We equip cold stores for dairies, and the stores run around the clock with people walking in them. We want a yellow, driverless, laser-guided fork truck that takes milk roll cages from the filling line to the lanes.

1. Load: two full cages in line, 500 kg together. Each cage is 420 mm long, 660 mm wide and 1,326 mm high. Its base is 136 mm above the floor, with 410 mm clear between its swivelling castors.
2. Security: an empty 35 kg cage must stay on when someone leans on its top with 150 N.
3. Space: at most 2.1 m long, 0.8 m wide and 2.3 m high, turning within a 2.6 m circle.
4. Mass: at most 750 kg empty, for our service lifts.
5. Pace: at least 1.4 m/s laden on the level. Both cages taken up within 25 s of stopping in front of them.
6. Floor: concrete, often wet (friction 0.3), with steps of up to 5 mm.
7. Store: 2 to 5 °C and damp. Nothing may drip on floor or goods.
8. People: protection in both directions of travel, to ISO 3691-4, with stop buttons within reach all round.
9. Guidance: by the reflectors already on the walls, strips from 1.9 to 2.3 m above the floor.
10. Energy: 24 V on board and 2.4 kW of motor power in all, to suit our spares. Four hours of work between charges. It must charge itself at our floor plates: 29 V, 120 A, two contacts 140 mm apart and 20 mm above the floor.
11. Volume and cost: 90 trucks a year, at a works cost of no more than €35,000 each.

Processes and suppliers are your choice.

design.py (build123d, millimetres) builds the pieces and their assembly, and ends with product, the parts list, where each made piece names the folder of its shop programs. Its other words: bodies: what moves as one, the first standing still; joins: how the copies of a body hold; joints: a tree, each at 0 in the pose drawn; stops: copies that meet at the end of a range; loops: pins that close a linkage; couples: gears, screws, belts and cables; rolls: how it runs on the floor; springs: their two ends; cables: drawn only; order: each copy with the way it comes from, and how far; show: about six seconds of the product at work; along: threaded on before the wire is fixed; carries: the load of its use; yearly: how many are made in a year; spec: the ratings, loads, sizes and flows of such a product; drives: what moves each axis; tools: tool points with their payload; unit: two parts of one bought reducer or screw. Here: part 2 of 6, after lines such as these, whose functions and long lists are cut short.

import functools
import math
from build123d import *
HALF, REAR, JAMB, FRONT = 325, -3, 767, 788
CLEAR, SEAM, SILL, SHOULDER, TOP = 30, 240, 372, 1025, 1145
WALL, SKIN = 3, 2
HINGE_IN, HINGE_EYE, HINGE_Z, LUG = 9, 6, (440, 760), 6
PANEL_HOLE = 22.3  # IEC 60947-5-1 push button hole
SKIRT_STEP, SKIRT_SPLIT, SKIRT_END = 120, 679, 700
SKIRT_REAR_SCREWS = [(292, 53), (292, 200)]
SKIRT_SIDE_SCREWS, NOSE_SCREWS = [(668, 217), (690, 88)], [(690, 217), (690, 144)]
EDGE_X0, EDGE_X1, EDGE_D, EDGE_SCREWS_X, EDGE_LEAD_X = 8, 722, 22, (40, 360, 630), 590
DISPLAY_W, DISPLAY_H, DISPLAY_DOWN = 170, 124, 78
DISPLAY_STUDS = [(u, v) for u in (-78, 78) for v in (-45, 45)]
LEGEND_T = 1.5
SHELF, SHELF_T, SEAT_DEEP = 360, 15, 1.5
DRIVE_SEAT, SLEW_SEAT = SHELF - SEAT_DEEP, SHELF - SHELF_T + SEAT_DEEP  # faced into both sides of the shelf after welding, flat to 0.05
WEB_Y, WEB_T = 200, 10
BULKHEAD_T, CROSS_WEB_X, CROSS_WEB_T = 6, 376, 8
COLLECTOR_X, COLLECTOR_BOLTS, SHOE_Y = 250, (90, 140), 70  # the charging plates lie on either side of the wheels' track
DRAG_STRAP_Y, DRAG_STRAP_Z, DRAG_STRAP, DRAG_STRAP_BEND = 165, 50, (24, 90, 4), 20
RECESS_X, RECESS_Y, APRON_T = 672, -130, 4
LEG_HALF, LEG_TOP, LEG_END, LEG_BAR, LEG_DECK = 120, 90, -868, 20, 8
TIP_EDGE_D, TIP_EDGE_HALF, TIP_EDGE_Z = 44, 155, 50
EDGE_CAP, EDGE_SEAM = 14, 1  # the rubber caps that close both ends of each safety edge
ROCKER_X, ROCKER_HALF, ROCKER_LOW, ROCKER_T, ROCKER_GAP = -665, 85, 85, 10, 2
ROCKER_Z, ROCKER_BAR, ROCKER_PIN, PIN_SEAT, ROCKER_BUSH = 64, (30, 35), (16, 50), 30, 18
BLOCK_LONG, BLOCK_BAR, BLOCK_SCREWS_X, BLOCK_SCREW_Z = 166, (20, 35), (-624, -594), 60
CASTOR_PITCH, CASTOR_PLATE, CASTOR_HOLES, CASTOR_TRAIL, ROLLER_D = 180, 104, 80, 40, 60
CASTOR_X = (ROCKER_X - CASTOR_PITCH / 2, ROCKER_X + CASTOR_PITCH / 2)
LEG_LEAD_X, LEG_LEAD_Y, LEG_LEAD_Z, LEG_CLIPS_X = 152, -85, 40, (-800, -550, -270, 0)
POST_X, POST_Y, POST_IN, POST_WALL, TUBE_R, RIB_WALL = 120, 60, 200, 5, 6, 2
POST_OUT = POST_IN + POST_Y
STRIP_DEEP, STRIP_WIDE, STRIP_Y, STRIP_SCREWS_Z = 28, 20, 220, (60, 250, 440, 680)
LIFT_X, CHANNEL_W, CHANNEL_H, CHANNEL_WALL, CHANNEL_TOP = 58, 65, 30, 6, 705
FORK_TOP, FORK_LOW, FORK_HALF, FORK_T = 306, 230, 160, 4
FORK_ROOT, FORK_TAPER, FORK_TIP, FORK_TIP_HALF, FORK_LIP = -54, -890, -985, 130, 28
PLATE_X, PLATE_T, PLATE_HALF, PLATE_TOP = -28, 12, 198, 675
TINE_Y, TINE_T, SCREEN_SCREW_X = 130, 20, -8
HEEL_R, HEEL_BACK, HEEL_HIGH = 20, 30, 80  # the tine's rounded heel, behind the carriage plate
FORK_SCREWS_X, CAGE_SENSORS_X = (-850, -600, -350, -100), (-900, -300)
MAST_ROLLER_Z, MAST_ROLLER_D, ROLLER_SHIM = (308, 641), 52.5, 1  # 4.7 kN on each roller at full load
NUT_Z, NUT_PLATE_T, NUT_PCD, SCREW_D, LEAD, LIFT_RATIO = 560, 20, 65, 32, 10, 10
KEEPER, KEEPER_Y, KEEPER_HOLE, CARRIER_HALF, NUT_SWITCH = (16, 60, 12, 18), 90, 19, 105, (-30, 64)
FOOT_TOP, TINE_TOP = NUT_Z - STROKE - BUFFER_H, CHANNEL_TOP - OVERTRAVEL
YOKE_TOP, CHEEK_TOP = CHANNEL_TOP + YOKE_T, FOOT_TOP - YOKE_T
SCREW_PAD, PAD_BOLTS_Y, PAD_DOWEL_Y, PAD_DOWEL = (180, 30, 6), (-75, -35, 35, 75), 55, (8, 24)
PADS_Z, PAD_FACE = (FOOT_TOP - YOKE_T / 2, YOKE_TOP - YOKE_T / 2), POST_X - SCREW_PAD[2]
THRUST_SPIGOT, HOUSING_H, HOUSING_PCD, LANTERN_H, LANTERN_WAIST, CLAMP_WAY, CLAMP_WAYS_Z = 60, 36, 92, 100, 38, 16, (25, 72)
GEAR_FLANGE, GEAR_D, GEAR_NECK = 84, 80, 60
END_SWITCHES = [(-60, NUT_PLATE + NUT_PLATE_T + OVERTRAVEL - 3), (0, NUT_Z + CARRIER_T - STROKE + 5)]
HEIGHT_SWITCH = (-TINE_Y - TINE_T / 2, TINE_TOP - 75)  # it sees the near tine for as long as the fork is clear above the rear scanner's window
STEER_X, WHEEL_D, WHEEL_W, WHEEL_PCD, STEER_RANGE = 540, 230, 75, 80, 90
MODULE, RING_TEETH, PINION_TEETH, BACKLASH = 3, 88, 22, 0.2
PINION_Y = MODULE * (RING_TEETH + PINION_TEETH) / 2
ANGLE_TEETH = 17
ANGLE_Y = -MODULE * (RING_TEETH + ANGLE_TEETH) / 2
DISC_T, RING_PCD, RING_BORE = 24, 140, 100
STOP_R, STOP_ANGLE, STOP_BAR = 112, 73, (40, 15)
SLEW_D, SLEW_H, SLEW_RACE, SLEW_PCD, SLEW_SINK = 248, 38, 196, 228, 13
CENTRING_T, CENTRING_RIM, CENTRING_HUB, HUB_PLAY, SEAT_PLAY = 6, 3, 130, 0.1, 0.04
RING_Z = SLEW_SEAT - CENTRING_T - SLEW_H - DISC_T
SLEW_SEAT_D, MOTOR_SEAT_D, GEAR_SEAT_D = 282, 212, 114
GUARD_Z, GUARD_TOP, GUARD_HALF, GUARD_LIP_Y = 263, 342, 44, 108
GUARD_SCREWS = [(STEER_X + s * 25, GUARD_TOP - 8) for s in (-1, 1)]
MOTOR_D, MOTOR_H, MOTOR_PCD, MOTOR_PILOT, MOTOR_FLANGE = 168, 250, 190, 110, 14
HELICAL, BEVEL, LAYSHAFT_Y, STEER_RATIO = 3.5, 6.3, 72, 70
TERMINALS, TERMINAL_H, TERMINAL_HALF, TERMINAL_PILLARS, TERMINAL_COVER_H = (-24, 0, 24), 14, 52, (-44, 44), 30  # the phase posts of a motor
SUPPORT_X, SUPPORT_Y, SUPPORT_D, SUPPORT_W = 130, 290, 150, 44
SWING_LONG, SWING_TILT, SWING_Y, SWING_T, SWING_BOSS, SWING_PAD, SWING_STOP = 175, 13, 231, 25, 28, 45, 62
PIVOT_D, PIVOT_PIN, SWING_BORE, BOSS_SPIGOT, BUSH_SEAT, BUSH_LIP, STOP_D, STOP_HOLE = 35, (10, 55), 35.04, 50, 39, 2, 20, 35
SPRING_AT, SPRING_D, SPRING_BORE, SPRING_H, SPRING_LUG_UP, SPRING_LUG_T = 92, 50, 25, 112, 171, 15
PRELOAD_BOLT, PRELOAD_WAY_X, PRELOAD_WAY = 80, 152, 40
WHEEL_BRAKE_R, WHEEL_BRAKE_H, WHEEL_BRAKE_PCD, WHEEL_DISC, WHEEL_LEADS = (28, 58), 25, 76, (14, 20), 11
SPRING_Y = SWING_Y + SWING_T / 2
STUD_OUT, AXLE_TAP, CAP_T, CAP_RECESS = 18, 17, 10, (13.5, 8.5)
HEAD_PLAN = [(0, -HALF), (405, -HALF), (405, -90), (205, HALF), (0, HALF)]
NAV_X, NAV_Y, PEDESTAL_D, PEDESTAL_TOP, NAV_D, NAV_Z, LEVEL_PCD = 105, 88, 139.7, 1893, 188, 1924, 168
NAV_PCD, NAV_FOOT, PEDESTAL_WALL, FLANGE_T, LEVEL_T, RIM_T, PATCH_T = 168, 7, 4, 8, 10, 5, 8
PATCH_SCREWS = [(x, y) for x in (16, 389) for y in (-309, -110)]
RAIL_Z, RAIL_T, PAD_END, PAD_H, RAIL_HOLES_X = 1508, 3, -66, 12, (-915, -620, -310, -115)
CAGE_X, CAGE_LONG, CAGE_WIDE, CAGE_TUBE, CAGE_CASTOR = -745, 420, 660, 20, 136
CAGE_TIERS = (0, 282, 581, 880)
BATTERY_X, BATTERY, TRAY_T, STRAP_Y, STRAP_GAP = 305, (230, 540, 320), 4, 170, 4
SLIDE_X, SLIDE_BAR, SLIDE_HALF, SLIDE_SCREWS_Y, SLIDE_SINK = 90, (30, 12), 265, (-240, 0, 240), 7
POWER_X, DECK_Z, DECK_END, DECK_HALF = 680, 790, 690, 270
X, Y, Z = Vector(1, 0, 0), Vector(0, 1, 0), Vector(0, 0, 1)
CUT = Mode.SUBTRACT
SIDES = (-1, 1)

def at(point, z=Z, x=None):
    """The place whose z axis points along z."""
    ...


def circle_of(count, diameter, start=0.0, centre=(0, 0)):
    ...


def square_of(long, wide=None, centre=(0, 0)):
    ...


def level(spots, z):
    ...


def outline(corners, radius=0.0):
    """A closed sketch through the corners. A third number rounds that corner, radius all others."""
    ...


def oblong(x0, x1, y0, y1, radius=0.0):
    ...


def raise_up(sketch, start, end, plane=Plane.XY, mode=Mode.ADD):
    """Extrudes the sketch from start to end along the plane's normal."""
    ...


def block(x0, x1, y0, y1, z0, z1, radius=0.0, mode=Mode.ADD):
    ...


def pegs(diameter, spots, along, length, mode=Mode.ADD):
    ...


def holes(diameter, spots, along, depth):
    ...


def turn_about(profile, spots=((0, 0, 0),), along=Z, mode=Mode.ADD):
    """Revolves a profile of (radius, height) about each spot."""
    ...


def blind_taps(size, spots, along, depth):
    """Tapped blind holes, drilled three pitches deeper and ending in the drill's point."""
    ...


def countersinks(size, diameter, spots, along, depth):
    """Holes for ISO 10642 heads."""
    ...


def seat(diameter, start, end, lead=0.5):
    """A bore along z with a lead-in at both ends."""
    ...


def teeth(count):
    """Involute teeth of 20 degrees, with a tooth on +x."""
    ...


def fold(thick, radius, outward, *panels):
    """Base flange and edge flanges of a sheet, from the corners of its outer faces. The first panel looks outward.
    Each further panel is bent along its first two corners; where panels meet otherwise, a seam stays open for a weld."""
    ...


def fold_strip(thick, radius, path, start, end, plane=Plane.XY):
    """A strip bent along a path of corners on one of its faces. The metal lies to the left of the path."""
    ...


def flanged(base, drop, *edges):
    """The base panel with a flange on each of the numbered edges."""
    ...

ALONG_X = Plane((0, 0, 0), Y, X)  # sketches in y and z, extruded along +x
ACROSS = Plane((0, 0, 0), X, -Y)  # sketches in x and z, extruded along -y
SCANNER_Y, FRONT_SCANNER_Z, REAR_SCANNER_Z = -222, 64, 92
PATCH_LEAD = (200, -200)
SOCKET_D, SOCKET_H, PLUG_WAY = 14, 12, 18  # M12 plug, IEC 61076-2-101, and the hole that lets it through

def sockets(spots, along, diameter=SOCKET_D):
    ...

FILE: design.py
def panel_fitting(head, behind=30):
    """A head on a 22 mm threaded barrel that ends in a socket."""
    with BuildPart() as fitting:
        turn_about([(0, -behind - SOCKET_H), (7, -behind - SOCKET_H), (7, -behind), (11, -behind), (11, 0), *head])
    return fitting.part


def make_stop_button():
    return panel_fitting([(15, 0), (15, 10), (13, 12), (13, 18), (20, 18), (20, 22), (16, 42, 3), (0, 44)])


def make_push_button():
    return panel_fitting([(15, 0), (15, 12), (12, 13), (11, 11), (0, 11)])


def make_key_switch():
    with BuildPart() as switch:
        add(panel_fitting([(14.5, 0), (14.5, 9), (10, 12), (0, 12)]))
        block(-1, 1, -5, 5, 5, 12, mode=CUT)
    return switch.part


def make_legend_holder():
    with BuildPart() as holder:
        block(-15, 15, -35, 15, 0, LEGEND_T, 3)
        block(-15, 15, -35, -16, LEGEND_T, 2 * LEGEND_T, 3)
        block(-13, 13, -33, -18, LEGEND_T, 2 * LEGEND_T, 1, CUT)
        holes(PANEL_HOLE, [(0, 0, 0)], Z, LEGEND_T)
    return holder.part


def make_lamp():
    return panel_fitting([(16, 0), (16, 14), (15, 14), (15, 32, 13), (0, 32)])


def make_rod_antenna():
    return panel_fitting([(13, 0), (13, 4), (7, 7), (6, 60), (3, 145), (0, 146)], 16)


def make_isolator_knob():
    with BuildPart() as knob:
        turn_about([(0, -30), (11, -30), (11, 0), (15, 0), (15, 3), (10, 5), (10, 22), (16, 24), (16, 50), (28, 54), (28, 68, 4), (0, 69)])
    return knob.part


def make_display():
    with BuildPart() as display:
        block(-DISPLAY_W / 2, DISPLAY_W / 2, -DISPLAY_H / 2, DISPLAY_H / 2, 0, 5, 4)
        block(13 - DISPLAY_W / 2, DISPLAY_W / 2 - 13, 11 - DISPLAY_H / 2, DISPLAY_H / 2 - 11, -35, 0, 4)
        block(-60, 60, -45, 45, 3, 5, mode=CUT)
        pegs(4, level(DISPLAY_STUDS, 0), -Z, 8)
        sockets(DISPLAY_SOCKETS, -Z)
    return display.part


DISPLAY_SOCKETS = [(x, y, -35) for y in (-22, 22) for x in (-54, -18, 18, 54)]


def make_screen():
    with BuildPart() as screen:
        block(-60, 60, -45, 45, 3, 4.5)
    return screen.part


def make_marker_lamp():
    with BuildPart() as lamp:
        block(-10, 10, -35, 35, 0, 4, 9)
        pegs(9, [(0, 0, 0)], -Z, 12)
    return lamp.part


NAV_SOCKET, NAV_THREAD, NAV_PLUG_LONG = (0, 70, 30), (16, 8, 0.75), 56  # round plug M16, IEC 61076-2-106


def make_navigation_scanner():
    with BuildPart() as scanner:
        turn_about([(0, 0), (NAV_D / 2, 0), (NAV_D / 2, 10), (72, 16, 8), (46, 90, 40), (46, 102), (44.5, 102), (44.5, 104), (47, 104), (56, 164, 3), (0, 164)])
        pegs(20, [NAV_SOCKET], -Y, 20)
        pegs(NAV_THREAD[0], [NAV_SOCKET], Y, NAV_THREAD[1])
        holes(6.6, level(circle_of(3, NAV_PCD, 60), 0), Z, 20)
        holes(13, level(circle_of(3, NAV_PCD, 60), NAV_FOOT), Z, 20)
    return scanner.part


def make_navigation_plug():
    """Coupling nut, shell and cable nut."""
    size, deep, _ = NAV_THREAD
    with BuildPart() as plug:
        turn_about([(0, 0), (10, 0, 0.5), (10, 13, 0.5), (8, 13), (8, 15), (9, 15), (9, 42), (7, 42), (7, 44), (8.5, 44), (8.5, 52), (5.5, NAV_PLUG_LONG), (0, NAV_PLUG_LONG)])
        holes(size, [(0, 0, 0)], Z, deep + 1)
    return plug.part


def make_patch_antenna():
    x1, y1 = HEAD_PLAN[1][0], HEAD_PLAN[2][1]
    with BuildPart() as antenna:
        block(0, x1, -HALF, y1, 0, 6, 4)
        loft([Plane.XY.offset(6) * oblong(0, x1, -HALF, y1, 4), Plane.XY.offset(22) * oblong(36, x1 - 36, 24 - HALF, y1 - 24, 4)], ruled=True)
        holes(5.5, level(PATCH_SCREWS, 0), Z, 22)
        holes(11, level(PATCH_SCREWS, 5), Z, 22)
        pegs(SOCKET_D, level([PATCH_LEAD], 0), -Z, 24)
    return antenna.part


def make_cage_camera():
    with BuildPart() as camera:
        block(-35, 35, -47, 47, -52, 0, 6)
        for z in (-8, -28):
            raise_up(oblong(-36, 36, -48, 48) - oblong(-34, 34, -46, 46, 5), z - 1, z, mode=CUT)  # seams of its case
        holes(5, [(0, y, 0) for y in (-30, 30)], -Z, 10)
        sockets([(35, 0, -26)], X)
    return camera.part


SCANNER_SCREWS = [(-35, 90), (35, 90)]
SCANNER_SOCKET = (25, 0, 116)


def make_scanner_housing():
    """Hangs with its optics down, and is screwed on at x = 0."""
    with BuildPart() as housing:
        raise_up(outline([(0, -51), (105, -51, 30), (105, 51, 30), (0, 51)]), 74, 116)
        raise_up(oblong(-16, 16, 88, 108, 3), 104, 105, ALONG_X, CUT)
        holes(9, [(105, 0, 81)], -X, 4)  # service socket
        holes(5, [(0, y, z) for y, z in SCANNER_SCREWS], X, 10)
        sockets([SCANNER_SOCKET], Z)
    return housing.part


def make_scanner_window():
    """The status window with its two lamps."""
    with BuildPart() as window:
        raise_up(oblong(-16, 16, 88, 108, 3), 104, 105, ALONG_X)
        pegs(7, [(105, s * 9, 94) for s in SIDES], X, 1)
    return window.part


def make_scanner_optics():
    with BuildPart() as optics:
        turn_about([(0, 0), (48, 0, 3), (48, 14), (38, 46), (50, 52), (50, 74), (0, 74)], [(54, 0, 0)])
    return optics.part


def edge_profile(deep, shrink=0):
    half = deep / 2 - shrink
    return outline([(0, -half), (deep - shrink, -half, half - 1), (deep - shrink, half, half - 1), (0, half)])


def make_side_edge():
    """Safety edge along +x, with its foot on y = 0."""
    with BuildPart() as edge:
        raise_up(edge_profile(EDGE_D), EDGE_X0, EDGE_X1, ALONG_X)
        fillet([e for e in edge.faces().filter_by(Axis.X).edges() if e.center().Y > 0.1], 3)
        for x in (EDGE_X0 + EDGE_CAP, EDGE_X1 - EDGE_CAP - EDGE_SEAM):
            raise_up(edge_profile(EDGE_D, -1) - edge_profile(EDGE_D, EDGE_SEAM), x, x + EDGE_SEAM, ALONG_X, CUT)
        holes(5, [(x, 0, 0) for x in EDGE_SCREWS_X], Y, 10)
        pegs(8, [(EDGE_LEAD_X, 0, 0)], -Y, 12)
    return edge.part


def make_tip_edge():
    half = TIP_EDGE_D / 2
    profile = lambda k: outline([(-k, k - half, 8 - k), (-k, half - k, 8 - k), (k - TIP_EDGE_D, half - k, half - k - 1), (k - TIP_EDGE_D, k - half, half - k - 1)])
    with BuildPart() as edge:
        raise_up(profile(0), -TIP_EDGE_HALF, TIP_EDGE_HALF, ACROSS)
        fillet(edge.faces().filter_by(Axis.Y).edges(), 5)
        for y in (EDGE_CAP - TIP_EDGE_HALF, TIP_EDGE_HALF - EDGE_CAP - EDGE_SEAM):
            raise_up(profile(-1) - profile(EDGE_SEAM), y, y + EDGE_SEAM, ACROSS, CUT)
        holes(5, [(0, y, -5) for y in (-60, 60)], -X, 10)
        pegs(7, [(0, LEG_LEAD_Y, -5)], X, 12)
    return edge.part


CAGE_HIGH = RAIL_Z - PAD_H - FORK_TOP


def make_roll_cage():
    """The load. It stands on z = 0 with the underside of its base."""
    long, wide, t = CAGE_LONG / 2, CAGE_WIDE / 2, CAGE_TUBE
    hoop = lambda half, high, r: outline([(-half, 0), (half, 0), (half, high, r), (-half, high, r)])
    with BuildPart() as cage:
        for s in SIDES:
            raise_up(hoop(wide, CAGE_HIGH, 90) - Pos(0, t) * hoop(wide - t, CAGE_HIGH - 2 * t, 70), s * (long - t), s * long, ALONG_X)
            gate = hoop(long - t - 8, CAGE_HIGH - 100, 80) - Pos(0, t) * hoop(long - 2 * t - 8, CAGE_HIGH - 100 - 2 * t, 60)
            raise_up(Pos(0, 60) * gate, s * (wide - t), s * wide, ACROSS)
        block(-long, long, -wide, wide, 0, t)
        with Locations(*[(0, 0, z + t - 6) for z in CAGE_TIERS[1:]]):
            Box(CAGE_LONG - 4, CAGE_WIDE - 4, 12)
        wire = oblong(8 - long, long - 8, 8 - wide, wide - 8) - oblong(13 - long, long - 13, 13 - wide, wide - 13)
        extrude([Pos(0, 0, tier + up) * wire.face() for tier in CAGE_TIERS for up in (85, 200)], 5, Z)
        horn = ACROSS.offset(-22) * outline([(-35, 0), (35, 0), (35, 45 - CAGE_CASTOR), (8, 35 - CAGE_CASTOR), (-35, -35)]).face()
        castors = square_of(CAGE_LONG - 90, CAGE_WIDE - 110)
        extrude([Pos(x, y) * horn for x, y in castors], 44, -Y)
        pegs(100, [(x + 18, y - 16, 50 - CAGE_CASTOR) for x, y in castors], Y, 32)
    return cage.part


def make_milk_tier():
    """Six by four bottles, shoulder to shoulder."""
    long, wide = (CAGE_LONG - 44) / 4, (CAGE_WIDE - 44) / 6
    with BuildPart() as bottle:
        body = oblong(-long / 2, long / 2, -wide / 2, wide / 2, 22)
        extrude(body, 175, Z)
        loft([Plane.XY.offset(175) * body, Plane.XY.offset(238) * oblong(-20, 20, -20, 20, 17)], ruled=True)
        pegs(38, [(0, 0, 238)], Z, 14)
    with BuildPart() as tier:
        with GridLocations(long, wide, 4, 6):
            add(bottle.part)
    return tier.part


# ---------------------------------------------------------------- chassis

UNDER = SHELF - SHELF_T
WEB_OUT = WEB_Y + WEB_T
AXLE_Z = SUPPORT_D / 2
SWING_X, SWING_Z = circle_of(1, 2 * SWING_LONG, SWING_TILT, (SUPPORT_X, AXLE_Z))[0]
STOP_PIN = circle_of(1, -2 * SWING_STOP, SWING_TILT, (SWING_X, SWING_Z))[0]
SWING_RANGE = 2 * math.degrees(math.asin((STOP_HOLE - STOP_D) / SWING_STOP / 4))  # the wheels follow the floor by 20 mm either way
BAY_X = (POST_X + BULKHEAD_T + BATTERY_X - BATTERY[0] / 2) / 2  # the cable shaft between bulkhead and battery
BAY_HOLES_Y = (-120, 120)
STRAP_FOOT, STRAP_END, STRAP_WIDE = BATTERY[0] / 2 + 16, BATTERY[0] / 2 + 28, 40  # a strap slides out through a side door
SLEW_BOLTS = circle_of(8, SLEW_PCD, 22.5, (STEER_X, 0))
MOTOR_BOLTS = circle_of(4, MOTOR_PCD, 45, (STEER_X, 0))
STEER_GEAR_BOLTS = circle_of(4, HOUSING_PCD, 45, (STEER_X, PINION_Y))
ANGLE_BOLTS = circle_of(4, HOUSING_PCD, 45, (STEER_X, ANGLE_Y))
SLIDE_BOLTS = [(s * SLIDE_X, y) for s in SIDES for y in SLIDE_SCREWS_Y]
BATTERY_STOP_BOLTS = [(s * 70, -BATTERY[1] / 2 - 28) for s in SIDES]
STRAP_BOLTS = square_of(2 * STRAP_FOOT, 2 * STRAP_Y, (BATTERY_X, 0))
POWER_BOLTS = [(POWER_X + 22, y) for y in (-150, 0, 150)]
DECK_BOLTS_Y, DECK_BOLT_Z = (-180, 180), DECK_Z - 18
STEER_STOP_Z, STOP_SCREWS_Y = RING_Z - 9.5, (-11, 11)
FORK_LEAD_Y, FORK_LEAD_Z, SCANNER_LEAD, NUT_LEAD = 88, 190, (0, 245), (NUT_SWITCH[1], 215)
FRONT_LEAD_X, EDGE_LEAD_Y = 742, 285
BULKHEAD_LEADS = [SCANNER_LEAD, (FORK_LEAD_Y, FORK_LEAD_Z), NUT_LEAD]
SHELF_LEADS = [(FRONT_LEAD_X, SCANNER_Y), *[(EDGE_LEAD_X, s * EDGE_LEAD_Y) for s in SIDES]]

DRIVE_SEATS = [(0, CENTRING_HUB, MOTOR_SEAT_D), *[(y, GEAR_NECK + SEAT_PLAY, GEAR_SEAT_D) for y in (PINION_Y, ANGLE_Y)]]  # place across, pilot, face


def make_shelf(spare=0):
    """With spare on its pilots it is the plate as cut. Pilots and seats are machined once the chassis is welded; the pilots in one set-up, which sets both meshes."""
    inner, notch = HALF - WALL, POST_X + BULKHEAD_T
    half = [(notch, POST_IN, 0), (0, POST_IN, 0), (0, inner), (FRONT - WALL, inner)]
    with BuildPart() as shelf:
        raise_up(outline(half + [(c[0], -c[1], *c[2:]) for c in half[::-1]], 5), -SHELF_T, 0)
        for y, pilot, face in DRIVE_SEATS:
            holes(pilot - 2 * spare, [(STEER_X, y, 0)], -Z, SHELF_T)
            if not spare:
                holes(face, [(STEER_X, y, 0)], -Z, SEAT_DEEP)
        if not spare:
            holes(SLEW_SEAT_D, [(STEER_X, 0, -SHELF_T)], Z, SEAT_DEEP)
        holes(11, level(SLEW_BOLTS, 0), -Z, SHELF_T)
        holes(8, level(MOTOR_BOLTS + STRAP_BOLTS, 0) + [(BATTERY_X + x, y, 0) for x, y in BATTERY_STOP_BOLTS], -Z, SHELF_T)
        holes(6, level(STEER_GEAR_BOLTS + ANGLE_BOLTS + POWER_BOLTS, 0), -Z, SHELF_T)
        holes(5, [(BATTERY_X + x, y, 0) for x, y in SLIDE_BOLTS], -Z, SHELF_T)
        holes(40, [(BAY_X, y, 0) for y in BAY_HOLES_Y], -Z, SHELF_T)
        holes(24, level(SHELF_LEADS, 0), -Z, SHELF_T)
        holes(PRELOAD_WAY, [(PRELOAD_WAY_X, s * SPRING_Y, 0) for s in SIDES], -Z, SHELF_T)  # the preload bolts go in from above
    return shelf.part


def make_side_web():
    with BuildPart() as web:
        block(0, RECESS_X - APRON_T, CLEAR, UNDER, 0, WEB_T)
        block(STEER_X - 60, STEER_X + 60, RING_Z - 40, RING_Z + 42, 0, WEB_T, 15, CUT)  # room for the steering pinion
        block(220, 340, 170, 300, 0, WEB_T, 25, CUT)
        holes(120, [(STEER_X, WHEEL_D / 2, 0)], Z, WEB_T)  # a key reaches the wheel's bolts once the skirt is off
        holes(BOSS_SPIGOT + 1, [(SWING_X, SWING_Z, 0)], Z, WEB_T)
        holes(16.5, [(*STOP_PIN, 0)], Z, WEB_T)
        holes(6, level(GUARD_SCREWS, 0), Z, WEB_T)
    return web.part


def make_bulkhead():
    half = [(LEG_HALF, LEG_TOP), (LEG_HALF, CLEAR), (WEB_Y, CLEAR), (WEB_Y, SHELF), (POST_OUT - 20, SHELF), (POST_OUT - 20, DECK_Z - 4, 5)]
    through = lambda size, spots: holes(size, level(spots, 0), Z, BULKHEAD_T)
    with BuildPart() as plate:
        extrude(outline(half + [(-c[0], *c[1:]) for c in half[::-1]]), BULKHEAD_T, Z)
        through(11, [(y, z) for z in PADS_Z for y in PAD_BOLTS_Y])
        through(PAD_DOWEL[0], [(PAD_DOWEL_Y, z) for z in PADS_Z])
        through(12.5, [*END_SWITCHES, HEIGHT_SWITCH])
        through(14, [(y, STEER_STOP_Z) for y in STOP_SCREWS_Y])  # a driver's way to the steering stop
        through(5.5, [(y, REAR_SCANNER_Z + z) for y, z in SCANNER_SCREWS])
        through(6, [(y, DECK_BOLT_Z) for y in DECK_BOLTS_Y])
        through(PLUG_WAY, BULKHEAD_LEADS)
    return plate.part


def make_screw_pad():
    """One behind the ball screw's foot, one behind its yoke. After welding both are faced and their dowel holes reamed, in one set-up with the tops of cheeks and channels."""
    long, high, thick = SCREW_PAD
    with BuildPart() as pad:
        block(-long / 2, long / 2, -high / 2, high / 2, 0, thick)
        holes(11, [(y, 0, 0) for y in PAD_BOLTS_Y], Z, thick)
        holes(PAD_DOWEL[0], [(-PAD_DOWEL_Y, 0, 0)], Z, thick)
    return pad.part


def make_cross_web():
    with BuildPart() as web:
        block(-WEB_Y, WEB_Y, CLEAR, UNDER, 0, CROSS_WEB_T)
        block(-130, 130, 120, 220, 0, CROSS_WEB_T, 30, CUT)
        holes(6.6, [(y, STEER_STOP_Z, 0) for y in STOP_SCREWS_Y], Z, CROSS_WEB_T)
        holes(24, [(y, PADS_Z[0], 0) for y in PAD_BOLTS_Y], Z, CROSS_WEB_T)  # a driver's way to the screw foot
        holes(6, [(s * DRAG_STRAP_Y, DRAG_STRAP_Z, 0) for s in SIDES], Z, CROSS_WEB_T)
    return web.part


def make_apron():
    half = HALF - WALL - LUG
    with BuildPart() as apron:
        fold_strip(APRON_T, APRON_T, [(RECESS_X, -half), (RECESS_X, RECESS_Y), (SKIRT_END, RECESS_Y), (SKIRT_END, half)], CLEAR, UNDER)
        holes(5.5, [(RECESS_X, SCANNER_Y + y, FRONT_SCANNER_Z + z) for y, z in SCANNER_SCREWS], -X, APRON_T)
    return apron.part


def make_skirt_post():
    with BuildPart() as bar:
        block(SKIRT_END - 50, SKIRT_END, CLEAR, UNDER, 0, LUG)
        holes(5, level(SKIRT_SIDE_SCREWS + NOSE_SCREWS, 0), Z, LUG)
    return bar.part


def make_corner_plate():
    with BuildPart() as plate:
        block(WEB_OUT, HALF - 2 * WALL, CLEAR, UNDER, 0, LUG)
        holes(5, level(SKIRT_REAR_SCREWS + [(STRIP_Y, z) for z in STRIP_SCREWS_Z if z < SHELF], 0), Z, LUG)
    return plate.part


def make_collector():
    with BuildPart() as body:
        block(-60, 60, -95, 95, -44, 0, 8)
        holes(6.6, level(square_of(*COLLECTOR_BOLTS), 0), -Z, 44)
        holes(12, level(square_of(*COLLECTOR_BOLTS), -44), Z, 30)
        for s in SIDES:
            block(-35, 35, s * SHOE_Y - 18, s * SHOE_Y + 18, -44, -24, mode=CUT)
        pegs(18, [(0, s * SHOE_Y, 0) for s in SIDES], Z, 24)
    return body.part


def make_charging_shoe():
    with BuildPart() as shoe:
        raise_up(outline([(-35, -24), (35, -24), (35, -54), (20, -64), (-20, -64), (-35, -54)]), -18, 18, ACROSS)
    return shoe.part


def make_drag_strap():
    """Trails on the floor and leads the static charge away. It is straight when free, so its bend keeps it pressed down."""
    (wide, long, thick), floor = DRAG_STRAP, -DRAG_STRAP_Z
    half, outer = wide / 2, DRAG_STRAP_BEND + thick
    reach = outer + long - (half + DRAG_STRAP_Z - outer) - math.pi / 2 * (outer - thick / 2)
    with BuildPart() as strap:
        block(-half, half, -half, half, 0, thick, 5)
        raise_up(outline([(0, 0), (0, thick), (floor + thick, thick, DRAG_STRAP_BEND), (floor + thick, reach), (floor, reach), (floor, 0, outer)]), -half, half, ALONG_X)
        holes(6.6, [(0, 0, 0)], Z, thick)
    return strap.part


# ---------------------------------------------------------------- leg castors and support wheels


BLOCK_Y = LEG_HALF - LEG_BAR - BLOCK_BAR[0]
BEAM_HALF = BLOCK_Y - 1.5  # the bushes' flanges take up 1 of it
CASTOR_BOLTS = [spot for x in CASTOR_X for spot in square_of(CASTOR_HOLES, centre=(x - ROCKER_X, 0))]
ROCKER_BOLTS = [(0, s * 25) for s in SIDES]
BLOCK_CORNER = Vector(BLOCK_LONG / 2, LEG_TOP - LEG_DECK - ROCKER_Z)
ROCK = math.degrees(math.asin((ROCKER_LOW - ROCKER_Z) / BLOCK_CORNER.length)) - BLOCK_CORNER.get_angle(X)


def make_rocker_plate():
    """Shares the leg's 5.0 kN between the castors. With both trailing the same way, one takes 3.6 kN of the 3.9 that it may."""
    long = (CASTOR_PITCH + CASTOR_PLATE) / 2
    with BuildPart() as plate:
        block(-long, long, -ROCKER_HALF, ROCKER_HALF, 0, ROCKER_T, 10)
        countersinks(8, 9, level(CASTOR_BOLTS + ROCKER_BOLTS, ROCKER_T), -Z, ROCKER_T)
    return plate.part


def make_rocker_beam():
    (wide, high), r, deep = ROCKER_BAR, ROCKER_PIN[0] / 2, PIN_SEAT + 2
    with BuildPart() as bar:
        block(-wide / 2, wide / 2, -BEAM_HALF, BEAM_HALF, -high, 0)
        blind_taps(8, level(ROCKER_BOLTS, 0), -Z, 14)
        for s in SIDES:
            turn_about([(0, 0), (r, 0), (r, deep), (r - 0.15, deep), (0, deep + 0.6 * (r - 0.15))], [(0, s * BEAM_HALF, ROCKER_Z - ROCKER_LOW)], Y * -s, CUT)  # H7, for a dowel pin m6
    return bar.part


def make_rocker_block():
    """Bears up against the leg deck. Its ends are the rocker's stops."""
    (thick, high), top = BLOCK_BAR, BLOCK_CORNER.Y
    with BuildPart() as bar:
        block(-BLOCK_LONG / 2, BLOCK_LONG / 2, -thick / 2, thick / 2, top - high, top)
        holes(ROCKER_BUSH, [(0, -thick / 2, 0)], Y, thick)
        holes(8, [(x - ROCKER_X, -thick / 2, BLOCK_SCREW_Z - ROCKER_Z) for x in BLOCK_SCREWS_X], Y, thick)
    return bar.part


def flanged_bush(shaft, outside, length, flange, lip):
    """As it is pressed in, with the back of its flange on z = 0."""
    r = shaft / 2 + 0.03
    with BuildPart() as bush:
        turn_about([(r, lip - length), (outside / 2, lip - length), (outside / 2, 0), (flange / 2, 0), (flange / 2, lip), (r, lip)])
    return bush.part


def make_castor_plate():
    half = CASTOR_PLATE / 2
    with BuildPart() as plate:
        block(-half, half, -half, half, -10, 0, 10)
        holes(80, [(0, 0, -10)], Z, 7)  # the ball race
        holes(8, level(square_of(CASTOR_HOLES), 0), -Z, 10)
    return plate.part


def make_castor_fork():
    """With this trail, scrubbing the laden castors round asks 56 % of the support wheels' grip, on any floor."""
    axle = ROLLER_D / 2 - ROCKER_LOW
    with BuildPart() as fork:
        turn_about([(0, -19), (48, -19), (48, -11), (39.95, -11), (39.95, -3), (0, -3)])
        raise_up(outline([(-46, -19), (30, -19), (12 - CASTOR_TRAIL, axle - 12, 8), (-CASTOR_TRAIL - 14, axle - 12, 8)]), -5, 5, ACROSS)
        pegs(15, [(-CASTOR_TRAIL, -33, axle)], Y, 66)
        pegs(22, [(-CASTOR_TRAIL, y, axle) for y in (-33, 30)], Y, 3)
    return fork.part


def make_load_roller():
    with BuildPart() as roller:
        turn_about([(7.55, -13.5), (ROLLER_D / 2, -13.5, 3), (ROLLER_D / 2, 13.5, 3), (11.5, 13.5), (11.5, 11), (7.55, 11)])
    return roller.part


def make_swing_arm():
    with BuildPart() as arm:
        with BuildSketch() as shape:
            with Locations((-SWING_LONG / 2, 0)):
                SlotCenterToCenter(SWING_LONG, 2 * SWING_BOSS)
            with Locations((-SWING_LONG, 0)):
                Circle(SWING_PAD)
            fillet([v for v in shape.vertices() if -SWING_LONG < v.X < -SWING_LONG / 2], 15)
        extrude(amount=-SWING_T)
        seat(SWING_BORE, -SWING_T, 0)
        holes(PIVOT_PIN[0], [(0, SWING_BOSS, -SWING_T / 2)], -Y, 2 * SWING_BOSS)
        holes(16.5, [(-SWING_LONG, 0, 0)], -Z, SWING_T)
        holes(6.6, level(circle_of(3, WHEEL_BRAKE_PCD, 0, (-SWING_LONG, 0)), 0), -Z, SWING_T)
        holes(STOP_HOLE, [(-SWING_STOP, 0, 0)], -Z, SWING_T)
        blind_taps(8, [(-SPRING_AT, SWING_BOSS, -SWING_T / 2)], -Y, 14)
    return arm.part


def stud_end(grip):
    """An M16 thread that points down from a shoulder at z = 0, with its relief."""
    return [(0, -grip - STUD_OUT), (6.5, -grip - STUD_OUT), (8, 1.5 - grip - STUD_OUT), (8, -5), (6.5, -5), (6.5, 0)]


PIVOT_HALF, BOSS_OUT = SWING_Y + SWING_T + 2, SWING_Y - WEB_OUT - BUSH_LIP - 0.3


def make_swing_pivot():
    """Both arms are pinned to it, so the wheels give together and the truck does not lean on their springs: 300 kNm/rad against rolling."""
    r = PIVOT_D / 2
    with BuildPart() as shaft:
        turn_about([(0, -PIVOT_HALF), (r - 1.5, -PIVOT_HALF), (r, 1.5 - PIVOT_HALF), (r, PIVOT_HALF - 1.5), (r - 1.5, PIVOT_HALF), (0, PIVOT_HALF)])
        holes(PIVOT_PIN[0], [(0, r, s * SPRING_Y) for s in SIDES], -Y, PIVOT_D)
    return shaft.part


def make_swing_boss():
    """The two are welded in on one mandrel, which keeps their bores H7 in line and sets their distance."""
    r, spigot, collar = BUSH_SEAT / 2, BOSS_SPIGOT / 2, BOSS_SPIGOT / 2 + 4
    with BuildPart() as boss:
        turn_about([(r, -WEB_T), (spigot - 1, -WEB_T), (spigot, 1 - WEB_T), (spigot, 0), (collar - 0.5, 0), (collar, 0.5), (collar, BOSS_OUT - 1), (collar - 1, BOSS_OUT), (r + 1, BOSS_OUT), (r, BOSS_OUT - 1)])
    return boss.part


def make_swing_stop():
    """Stands in a wider hole of the arm, and stops it both ways."""
    collar, end, r = SWING_Y - WEB_OUT - 2, SWING_Y + SWING_T - WEB_OUT, STOP_D / 2
    with BuildPart() as stop:
        turn_about([*stud_end(WEB_T), (21, 0), (22, 1), (22, collar - 1), (21, collar), (r, collar), (r, end - 1), (r - 1, end), (0, end)])
    return stop.part


AXLE_COLLAR, BEARING_SPAN = SUPPORT_Y - SUPPORT_W / 2 + 2 - SWING_Y - SWING_T, SUPPORT_W - 4
WHEEL_OUTLET = WHEEL_BRAKE_R[1] + 8


def make_support_axle():
    end = AXLE_COLLAR + BEARING_SPAN - 0.3
    with BuildPart() as axle:
        turn_about([*stud_end(SWING_T), (12.5, 0), (13, 0.5), (13, AXLE_COLLAR - 0.5), (12.5, AXLE_COLLAR), (10, AXLE_COLLAR), (10, end - 1), (9, end), (0, end)])
        blind_taps(8, [(0, 0, end)], -Z, AXLE_TAP)
    return axle.part


def make_support_hub():
    """The bought wheel's centre, with its seats for two bearings 6004. It is dished for the brake, whose disc it carries."""
    r, rim, floor, face = 20.99, 62.5, BEARING_SPAN / 2 - 12, SUPPORT_W / 2
    boss, dish, arm = WHEEL_BRAKE_R[0] - 2, WHEEL_BRAKE_R[1] + 1, -AXLE_COLLAR - BEARING_SPAN / 2
    near, far, web = arm + WHEEL_DISC[0], arm + WHEEL_DISC[1], arm + WHEEL_BRAKE_H + 1
    with BuildPart() as hub:
        turn_about([(18.5, floor), (r, floor), (r, face - 1), (r + 1, face), (rim - 1, face), (rim, face - 1), (rim, -face), (dish, -face), (dish, web), (boss, web),
                    (boss, far), (50, far), (50, near), (boss, near), (boss, -face), (r + 1, -face), (r, 1 - face), (r, -floor), (18.5, -floor)])
        holes(20, level(circle_of(6, 84), web), Z, face - web)
    return hub.part


def make_wheel_brake():
    """Spring applied, and screwed to the arm at z = 0. Its lead leaves toward the pivot."""
    (bore, r), (near, far) = WHEEL_BRAKE_R, WHEEL_DISC
    with BuildPart() as body:
        turn_about([(bore, 0), (r, 0), (r, WHEEL_BRAKE_H, 2), (bore, WHEEL_BRAKE_H), (bore, far + 0.3), (52, far + 0.3), (52, near - 0.3), (bore, near - 0.3)])
        pegs(7, [(50, -WHEEL_LEADS, CLIP_UP)], X, WHEEL_OUTLET - 50)
        add(make_wheel_encoder(), mode=CUT)
        holes(6, level(circle_of(3, WHEEL_BRAKE_PCD), 0), Z, 12)
    return body.part


def make_wheel_encoder():
    """Sits in the brake's body, and reads two magnetic tracks on the wheel's rim from 1 mm."""
    with BuildPart(mode=Mode.PRIVATE) as head:
        block(48, WHEEL_OUTLET, WHEEL_LEADS - 7, WHEEL_LEADS + 7, 0, SUPPORT_Y - SUPPORT_W / 2 - SWING_Y - SWING_T - 1, 2)
    return head.part


def make_support_tyre():
    with BuildPart() as tyre:
        turn_about([(62.5, -SUPPORT_W / 2), (SUPPORT_D / 2, -SUPPORT_W / 2, 4), (SUPPORT_D / 2, SUPPORT_W / 2, 4), (62.5, SUPPORT_W / 2)])
    return tyre.part


def sleeve(bore, outside, length, chamfer=0.0):
    r0, r1 = bore / 2, outside / 2
    rim = [(r1 - chamfer, 0), (r1, chamfer), (r1, length - chamfer), (r1 - chamfer, length)] if chamfer else [(r1, 0), (r1, length)]
    with BuildPart() as ring:
        turn_about([(r0, 0), *rim, (r0, length)])
    return ring.part


def make_bearing_spacer():
    return sleeve(20.5, 26, BEARING_SPAN - 24, 0.5)


def make_wheel_spring():
    """152 long when free: its 3,200 N press the wheel on the floor with 1,730 N, and each mm of the wheel's travel adds only 23 N.
    With the wheels 20 up, the drive wheel still carries 1.2 kN at least; with them 20 down, they still carry 2.5 kN."""
    return sleeve(SPRING_BORE, SPRING_D, SPRING_H)


def make_spring_cap():
    """One at each end of a spring: the lower sits on a screw's head, the upper under the preload bolt."""
    r, spigot = SPRING_D / 2, SPRING_BORE / 2 - 0.25
    with BuildPart() as cap:
        turn_about([(0, -8), (spigot - 1, -8), (spigot, -7), (spigot, 0), (r - 0.5, 0), (r, 0.5), (r, CAP_T - 1), (r - 1, CAP_T), (0, CAP_T)])
        holes(CAP_RECESS[0], [(0, 0, CAP_T)], -Z, CAP_RECESS[1])
    return cap.part


def make_spring_lug():
    """The free spring and its caps pass under it while the arm hangs on its stop."""
    with BuildPart() as lug:
        extrude(outline([(-35, 0), (35, 0), (20, SPRING_Y - WEB_OUT + 20, 10), (-20, SPRING_Y - WEB_OUT + 20, 10)]), SPRING_LUG_T, Z)
        holes(12, [(0, SPRING_Y - WEB_OUT, 0)], Z, SPRING_LUG_T)
    return lug.part


# ---------------------------------------------------------------- drive and steering unit

WHEEL_Z, SLEW_Z = WHEEL_D / 2, RING_Z + DISC_T
RING_BOLTS = circle_of(8, RING_PCD, 22.5)
STEER_STOPS = [circle_of(1, 2 * STOP_R, s * STOP_ANGLE)[0] for s in SIDES]
HELICAL_Z, INPUT_TOP = (238, 254), DRIVE_SEAT - 25
PINION_R = LAYSHAFT_Y / (1 + HELICAL)


def make_ring_disc():
    with BuildPart() as disc:
        extrude(teeth(RING_TEETH), DISC_T, Z)
        seat(RING_BORE, 0, DISC_T, 1)
        holes(11, level(RING_BOLTS, 0), Z, DISC_T)
        holes(10, level(STEER_STOPS, 0), Z, DISC_T)
    return disc.part


PINION_H, PINION_BORE, KEY_W, KEY_TOP = DISC_T + 2, 20, 6, 12.8  # DIN 6885 keyway for a shaft of 20


def make_steering_pinion():
    with BuildPart() as pinion:
        extrude(teeth(PINION_TEETH), PINION_H, Z)
        seat(PINION_BORE, 0, PINION_H)
        block(0, KEY_TOP, -KEY_W / 2, KEY_W / 2, 0, PINION_H, mode=CUT)
    return pinion.part


ANGLE_NECK, ANGLE_H = DRIVE_SEAT - SLEW_Z - 3, 70

def make_angle_encoder():
    """Reads the ring disc itself, for the safety controller."""
    with BuildPart() as encoder:
        block(-GEAR_FLANGE / 2, GEAR_FLANGE / 2, -GEAR_FLANGE / 2, GEAR_FLANGE / 2, 0, 10, 8)
        turn_about([(0, -20), (6.05, -20), (6.05, -ANGLE_NECK), (18, -ANGLE_NECK), (18, -10), (GEAR_NECK / 2 - 1, -10), (GEAR_NECK / 2, -9), (GEAR_NECK / 2, ANGLE_H, 3), (0, ANGLE_H)])
        holes(6.6, level(circle_of(4, HOUSING_PCD, 45), 0), Z, 10)
        sockets([(0, 0, ANGLE_H)], Z)
    return encoder.part


def make_angle_pinion():
    """Small enough to go in through the encoder's seat."""
    with BuildPart() as pinion:
        raise_up(teeth(ANGLE_TEETH), RING_Z + 4 - DRIVE_SEAT, SLEW_Z - 4 - DRIVE_SEAT)
        pegs(12, [(0, 0, -20)], -Z, DRIVE_SEAT - SLEW_Z - 16)
    return pinion.part


def make_pinion_guard():
    """Goes in through the far web, whose window it shuts. It keeps fingers from the mesh, and its grease from the floor."""
    half, tongue, cheek = GUARD_HALF, GUARD_HALF - 6, MODULE * RING_TEETH / 2
    side = [(tongue, GUARD_LIP_Y), (tongue, cheek), (half, cheek), (half, WEB_Y + 2), (tongue, WEB_Y + 2), (tongue, WEB_OUT + SKIN)]
    floor = level(side + [(-x, y) for x, y in side[::-1]], GUARD_Z)
    with BuildPart() as guard:
        fold(SKIN, SKIN, -Z, *flanged(floor, Z * 55, 2, 8), flanged(floor, Z * (GUARD_TOP - GUARD_Z), 5)[1])
        holes(6.6, [(x - STEER_X, WEB_OUT, z) for x, z in GUARD_SCREWS], Y, SKIN)
    return guard.part


STOP_LONG = STEER_X - STOP_R + 8 - CROSS_WEB_X - CROSS_WEB_T


def make_steering_stop():
    with BuildPart() as stop:
        Box(STOP_LONG, *STOP_BAR, align=(Align.MIN, Align.CENTER, Align.CENTER))
        blind_taps(6, [(0, y, 0) for y in STOP_SCREWS_Y], X, 14)
    return stop.part


def slewing_race():
    with BuildPart(mode=Mode.PRIVATE) as race:
        turn_about([(SLEW_RACE / 2 - 8, 22), (SLEW_RACE / 2, 14), (SLEW_RACE / 2 + 8, 22), (SLEW_RACE / 2, 30)])
    return race.part


def make_centring_plate():
    """Its rim takes the slewing bearing and its bore the motor's pilot. Both are turned in one chucking, so the motor's shaft lies in the steering axis."""
    bore, ring, hub, top, rim = (MOTOR_PILOT + SEAT_PLAY) / 2, (SLEW_D + SEAT_PLAY) / 2, (CENTRING_HUB - HUB_PLAY) / 2, CENTRING_T + CENTRING_RIM, SLEW_D / 2 + 4
    low = 0.5 + SLEW_SEAT - DRIVE_SEAT
    with BuildPart() as plate:
        turn_about([(bore + 1, low), (hub - 1, low), (hub, low + 1), (hub, 0), (rim - 0.5, 0), (rim, 0.5), (rim, top - 0.5), (rim - 0.5, top), (ring + 0.5, top), (ring, top - 0.5),
                    (ring, CENTRING_T), (bore, CENTRING_T), (bore, low + 1)])
        holes(11, level(circle_of(8, SLEW_PCD, 22.5), 0), Z, CENTRING_T)
    return plate.part


def make_slewing_outer_ring():
    with BuildPart() as ring:
        turn_about([(SLEW_RACE / 2, 5), (SLEW_D / 2, 5), (SLEW_D / 2, SLEW_H - 0.5), (SLEW_D / 2 - 0.5, SLEW_H), (SLEW_RACE / 2, SLEW_H)])
        add(slewing_race(), mode=CUT)
        holes(10, level(circle_of(8, SLEW_PCD, 22.5), SLEW_H), -Z, 24)
    return ring.part


def make_slewing_inner_ring():
    """With its row of balls."""
    r, high = SLEW_RACE / 2 - 0.05, SLEW_H - 4
    with BuildPart() as ring:
        turn_about([(RING_BORE / 2, 0), (r, 0), (r, 14.05), (r + 7.95, 22), (r, 29.95), (r, high), (RING_BORE / 2, high)])
        holes(11, level(RING_BOLTS, 0), Z, high)
        holes(18, level(RING_BOLTS, high), -Z, SLEW_SINK)
    return ring.part


def make_gearbox_housing():
    """Its origin lies on the floor under the steering axis."""
    z0, z1 = HELICAL_Z
    gear_case = lambda grow: outline([(-22 - grow, -22 - grow), (22 + grow, -22 - grow), (58 + grow, 30), (58 + grow, LAYSHAFT_Y + 58 + grow, 57), (-58 - grow, LAYSHAFT_Y + 58 + grow, 57), (-58 - grow, 30)], 15)
    with BuildPart() as housing:
        turn_about([(0, z1 + 2), (60, z1 + 2), (100, RING_Z - 18), (100, RING_Z), (RING_BORE / 2 - 0.03, RING_Z), (RING_BORE / 2 - 0.03, SLEW_Z + 19), (RING_BORE / 2 - 1, SLEW_Z + 20), (0, SLEW_Z + 20)])
        raise_up(gear_case(5), z0 - 6, z1 + 6)
        turn_about([(0, 22), (42, 22), (42, 42), (82, 42), (82, 72), (50, 106, 8), (0, 106)], [(0, 0, WHEEL_Z)], Y)
        loft([Plane.XY.offset(WHEEL_Z + 30) * oblong(-45, 45, 43, 98, 12), Plane.XY.offset(z0 - 5) * oblong(-55, 55, 43, 112, 22)])
        raise_up(gear_case(0), z0 - 1, z1 + 1, mode=CUT)
        turn_about([(0, 22), (36, 22), (36, 42), (30, 42), (30, 47), (75, 47), (75, 70), (48, 84), (36, 84), (36, 101), (0, 101)], [(0, 0, WHEEL_Z)], Y, CUT)
        holes(25, [(0, LAYSHAFT_Y, WHEEL_Z + 40)], Z, z0 - WHEEL_Z - 40)
        holes(37, [(0, 0, z1)], Z, INPUT_TOP - z1)  # a lip seal closes it
        holes(10, level(RING_BOLTS, RING_Z), -Z, 17)
    return housing.part


def make_gearbox_input():
    """The first pinion has no bearings of its own: it is pressed on the motor's keyed shaft, and goes into mesh with the motor."""
    z0, z1 = HELICAL_Z
    with BuildPart() as shaft:
        turn_about([(0, z0), (PINION_R - 0.2, z0), (PINION_R - 0.2, z1 + 1), (18, z1 + 1), (18, INPUT_TOP), (12, INPUT_TOP), (11, INPUT_TOP - 1), (11, INPUT_TOP - 42), (0, INPUT_TOP - 42)])
        block(0, 13.8, -3, 3, INPUT_TOP - 42, INPUT_TOP, mode=CUT)
    return shaft.part


def make_gearbox_layshaft():
    z0, z1 = HELICAL_Z
    wheel = LAYSHAFT_Y - PINION_R - 0.2
    with BuildPart() as shaft:
        turn_about([(0, WHEEL_Z + 50), (8, WHEEL_Z + 50), (11.5, WHEEL_Z + 72), (12.45, WHEEL_Z + 74), (12.45, z0), (wheel, z0), (wheel, z1), (0, z1)])
    return shaft.part


def make_gearbox_output():
    """Along the wheel's axle, with its crown wheel and the flange for the wheel."""
    with BuildPart() as shaft:
        turn_about([(0, -6), (24.97, -6), (24.97, 5), (55, 5), (55, 20), (22, 20), (22, 22), (17.5, 22), (17.5, 42), (22, 42), (22, 49), (72, 49), (72, 60), (50, 63.4), (46, 58), (22, 58), (22, 84), (17.5, 84), (17.5, 100), (0, 100)])
        holes(10, level(circle_of(5, WHEEL_PCD), 5), Z, 15)
    return shaft.part


def make_taper_bearing():
    return sleeve(35.1, 72, 17)


def make_wheel_centre():
    rim, half = WHEEL_D / 2 - 20, WHEEL_W / 2
    with BuildPart() as wheel:
        turn_about([(25, -7), (rim - 10, -7, 6), (rim - 8, -half), (rim, -half), (rim, half), (rim - 8, half), (rim - 10, 5, 6), (25, 5)])
        holes(11, level(circle_of(5, WHEEL_PCD), -7), Z, 12)
    return wheel.part


def make_drive_tyre():
    rim, half = WHEEL_D / 2 - 20, WHEEL_W / 2
    with BuildPart() as tyre:
        turn_about([(rim, -half), (WHEEL_D / 2, 2 - half, 5), (WHEEL_D / 2, half - 2, 5), (rim, half)])
    return tyre.part


BRAKE_D, BRAKE_H, BRAKE_DISC, ENCODER_H = 88, 40, 34, 36
TRACTION_BOARD = at((0, -MOTOR_D / 2, MOTOR_H - 75), -Y, -X)


def terminal_board():
    """Three phase posts M6 between the two pillars of their cover. It stands on the motor's barrel at z = 0."""
    with BuildPart(mode=Mode.PRIVATE) as board:
        block(-14, 14, -TERMINAL_HALF, TERMINAL_HALF, -4, 8, 3)
        pegs(18, [(0, v, 0) for v in TERMINALS], Z, TERMINAL_H)
        pegs(10, [(0, v, 0) for v in TERMINAL_PILLARS], Z, TERMINAL_COVER_H)
        holes(6, [(0, v, TERMINAL_H) for v in TERMINALS], -Z, 12)
        holes(5, [(0, v, TERMINAL_COVER_H) for v in TERMINAL_PILLARS], -Z, 10)
    return board.part


def make_terminal_cover():
    with BuildPart() as cover:
        block(-LUG_LONG - 3, 14, -TERMINAL_HALF, TERMINAL_HALF, 0, SKIN, 5)
        holes(5.5, [(0, v, 0) for v in TERMINAL_PILLARS], Z, SKIN)
    return cover.part


def make_traction_stator():
    r = MOTOR_D / 2
    with BuildPart() as stator:
        turn_about([(12.55, -8), (MOTOR_PILOT / 2 - 1, -8), (MOTOR_PILOT / 2, -7), (MOTOR_PILOT / 2, 0), (105, 0), (105, MOTOR_FLANGE), (r, MOTOR_FLANGE), (r, MOTOR_H, 10), (12.55, MOTOR_H),
                    (12.55, MOTOR_H - 20), (74, MOTOR_H - 20), (74, MOTOR_H - 55), (46, MOTOR_H - 55), (46, 55), (74, 55), (74, 20), (12.55, 20)])
        holes(9, level(circle_of(4, MOTOR_PCD, 45), 0), Z, MOTOR_FLANGE)
        add(TRACTION_BOARD * terminal_board())
    return stator.part


def make_traction_rotor():
    end, top = INPUT_TOP - 40 - DRIVE_SEAT, MOTOR_H + BRAKE_H + 15
    with BuildPart() as rotor:
        turn_about([(0, end), (10, end), (11, end + 1), (11, -20), (12.5, -20), (12.5, 20), (16, 20), (16, 55), (45.5, 55), (45.5, MOTOR_H - 55), (16, MOTOR_H - 55),
                    (16, MOTOR_H - 20), (12.5, MOTOR_H - 20), (12.5, MOTOR_H + 8), (BRAKE_DISC, MOTOR_H + 8), (BRAKE_DISC, MOTOR_H + 16), (10, MOTOR_H + 16), (10, top), (0, top)])
        block(0, 13.5, -2.99, 2.99, end + 4, end + 36)  # key DIN 6885, 6 x 6
    return rotor.part


def brake(diameter, high, disc, shaft):
    """Spring applied: the armature stands 0.3 off the rotor's disc while the coil is live."""
    with BuildPart() as body:
        turn_about([(shaft + 4, 0), (diameter / 2, 0), (diameter / 2, high, 3), (shaft + 1, high), (shaft + 1, 16.3), (disc + 2, 16.3), (disc + 2, 7.7), (shaft + 4, 7.7)])
        sockets([(diameter / 2 - 2, 0, high - 14)], X)
    return body.part


def make_traction_brake():
    return brake(BRAKE_D, BRAKE_H, BRAKE_DISC, 10)


def make_encoder():
    with BuildPart() as encoder:
        turn_about([(10.5, 0), (29, 0), (29, ENCODER_H, 3), (0, ENCODER_H), (0, 17), (10.5, 17)])
        sockets([(27, 0, 24)], X)
    return encoder.part


# Gear motors stand on their flange, with the shaft down: neck, shaft end, gear and motor lengths.
STEER_GEAR = dict(neck=DRIVE_SEAT - SLEW_Z - 3, shaft=DRIVE_SEAT - RING_Z + 0.7, gear=105, motor=110)
LIFT_GEAR = dict(neck=4, shaft=44, gear=70, motor=130)
LIFT_BRAKE_H = 40


def gear_housing(neck, shaft, gear, motor):
    with BuildPart() as housing:
        block(-GEAR_FLANGE / 2, GEAR_FLANGE / 2, -GEAR_FLANGE / 2, GEAR_FLANGE / 2, 0, 10, 8)
        turn_about([(0, -neck), (GEAR_NECK / 2 - 1, -neck), (GEAR_NECK / 2, 1 - neck), (GEAR_NECK / 2, 0), (GEAR_D / 2, 0), (GEAR_D / 2, gear), (0, gear)])
        turn_about([(0, -neck), (12.55, -neck), (12.55, 14), (33, 14), (33, gear - 8), (8, gear - 8), (8, gear), (0, gear)], mode=CUT)
        holes(6.6, level(circle_of(4, HOUSING_PCD, 45), 0), Z, 10)
    return housing.part


def gear_output(neck, shaft, gear, motor):
    """The planet carrier and its shaft."""
    with BuildPart() as output:
        turn_about([(0, -shaft), (9, -shaft), (9.99, 1 - shaft), (9.99, -neck - 2), (12.5, -neck - 2), (12.5, 14), (32, 14), (32, gear - 10), (7, gear - 10), (7, gear - 32), (0, gear - 32)])
        block(0, KEY_TOP - 0.3, 0.01 - KEY_W / 2, KEY_W / 2 - 0.01, 3 - shaft, 23 - shaft)  # key DIN 6885, 6 x 6
        holes(8, [(0, 0, -shaft)], Z, 18)
    return output.part


def servo_board(motor):
    return at((0, GEAR_D / 2, motor / 2), Y, -X)


def servo_stator(neck, shaft, gear, motor):
    with BuildPart() as stator:
        turn_about([(6.05, 0), (GEAR_D / 2, 0), (GEAR_D / 2, motor, 2), (6.05, motor), (6.05, motor - 10), (35, motor - 10), (35, motor - 25), (21, motor - 25), (21, 25), (35, 25), (35, 10), (6.05, 10)])
        add(servo_board(motor) * terminal_board())
    return stator.part


def servo_rotor(neck, shaft, gear, motor, braked=False):
    """With the sun wheel below, and a brake disc above if it has one."""
    top = motor + 15 + LIFT_BRAKE_H * braked
    disc = [(6, motor + 8), (30, motor + 8), (30, motor + 16), (6, motor + 16)] * braked
    with BuildPart() as rotor:
        turn_about([(0, -30), (6, -30), (6, 10), (9, 10), (9, 25), (20.5, 25), (20.5, motor - 25), (9, motor - 25), (9, motor - 10), (6, motor - 10), *disc, (6, top), (0, top)])
    return rotor.part


def make_lift_brake():
    return brake(GEAR_D, LIFT_BRAKE_H, 30, 6)


# ---------------------------------------------------------------- lift

LANTERN_Z = YOKE_TOP + HOUSING_H
LIFT_GEAR_Z, THRUST_Z = LANTERN_Z + LANTERN_H, YOKE_TOP + 4
NUT_BOLTS = [circle_of(1, NUT_PCD, a)[0] for a in (45, 90, 135, 225, 270, 315)]  # DIN 69051 form B
TINE_MID = TINE_Y + TINE_T / 2


def make_lift_channel():
    w, h, t = CHANNEL_W / 2, CHANNEL_H, CHANNEL_WALL
    with BuildPart() as channel:
        extrude(outline([(-w, 0), (w, 0), (w, h), (w - t, h), (w - t, t), (t - w, t), (t - w, h), (-w, h)]), CHANNEL_TOP - CLEAR, Z)
    return channel.part


def make_tine():
    """Its ear is the lift's upper stop, against the yoke. The carriage plate is welded to it only above the rounded heel."""
    low, top, back = FORK_LOW + 2, FORK_TOP - FORK_T, PLATE_X + PLATE_T
    corners = [(FORK_TAPER - 10, top, 3), (FORK_TAPER - 10, low + 25, 5), (FORK_TAPER + 150, low), (LIFT_X + 40, low, 20),
               (LIFT_X + 40, TINE_TOP, 15), (LIFT_X - 20, TINE_TOP, 15), (LIFT_X - 20, PLATE_TOP, 3), (back, PLATE_TOP),
               (back, top + HEEL_HIGH), (back + HEEL_BACK, top, HEEL_R)]
    with BuildPart() as tine:
        raise_up(outline(corners), -TINE_T / 2, TINE_T / 2)
        holes(16, [(LIFT_X, z, -TINE_T / 2) for z in MAST_ROLLER_Z], Z, TINE_T)
        blind_taps(5, [*[(x, top, 0) for x in FORK_SCREWS_X], (SCREEN_SCREW_X, PLATE_TOP, 0)], -Y, 10)
    return tine.part


def make_nut_plate():
    """It only rests on the ball nut's washers, so the nut takes no tilt or side load from the carriage.
    If the fork lands on something, the nut switch ends the lowering after 3 mm; the keepers never let the nut run more than 10 mm ahead."""
    with BuildPart() as plate:
        block(PLATE_X + PLATE_T - LIFT_X, 47, -TINE_Y, TINE_Y, 0, NUT_PLATE_T)
        holes(54, [(0, 0, 0)], Z, NUT_PLATE_T)
        holes(KEEPER_HOLE, [(0, s * KEEPER_Y, 0) for s in SIDES], Z, NUT_PLATE_T)
    return plate.part
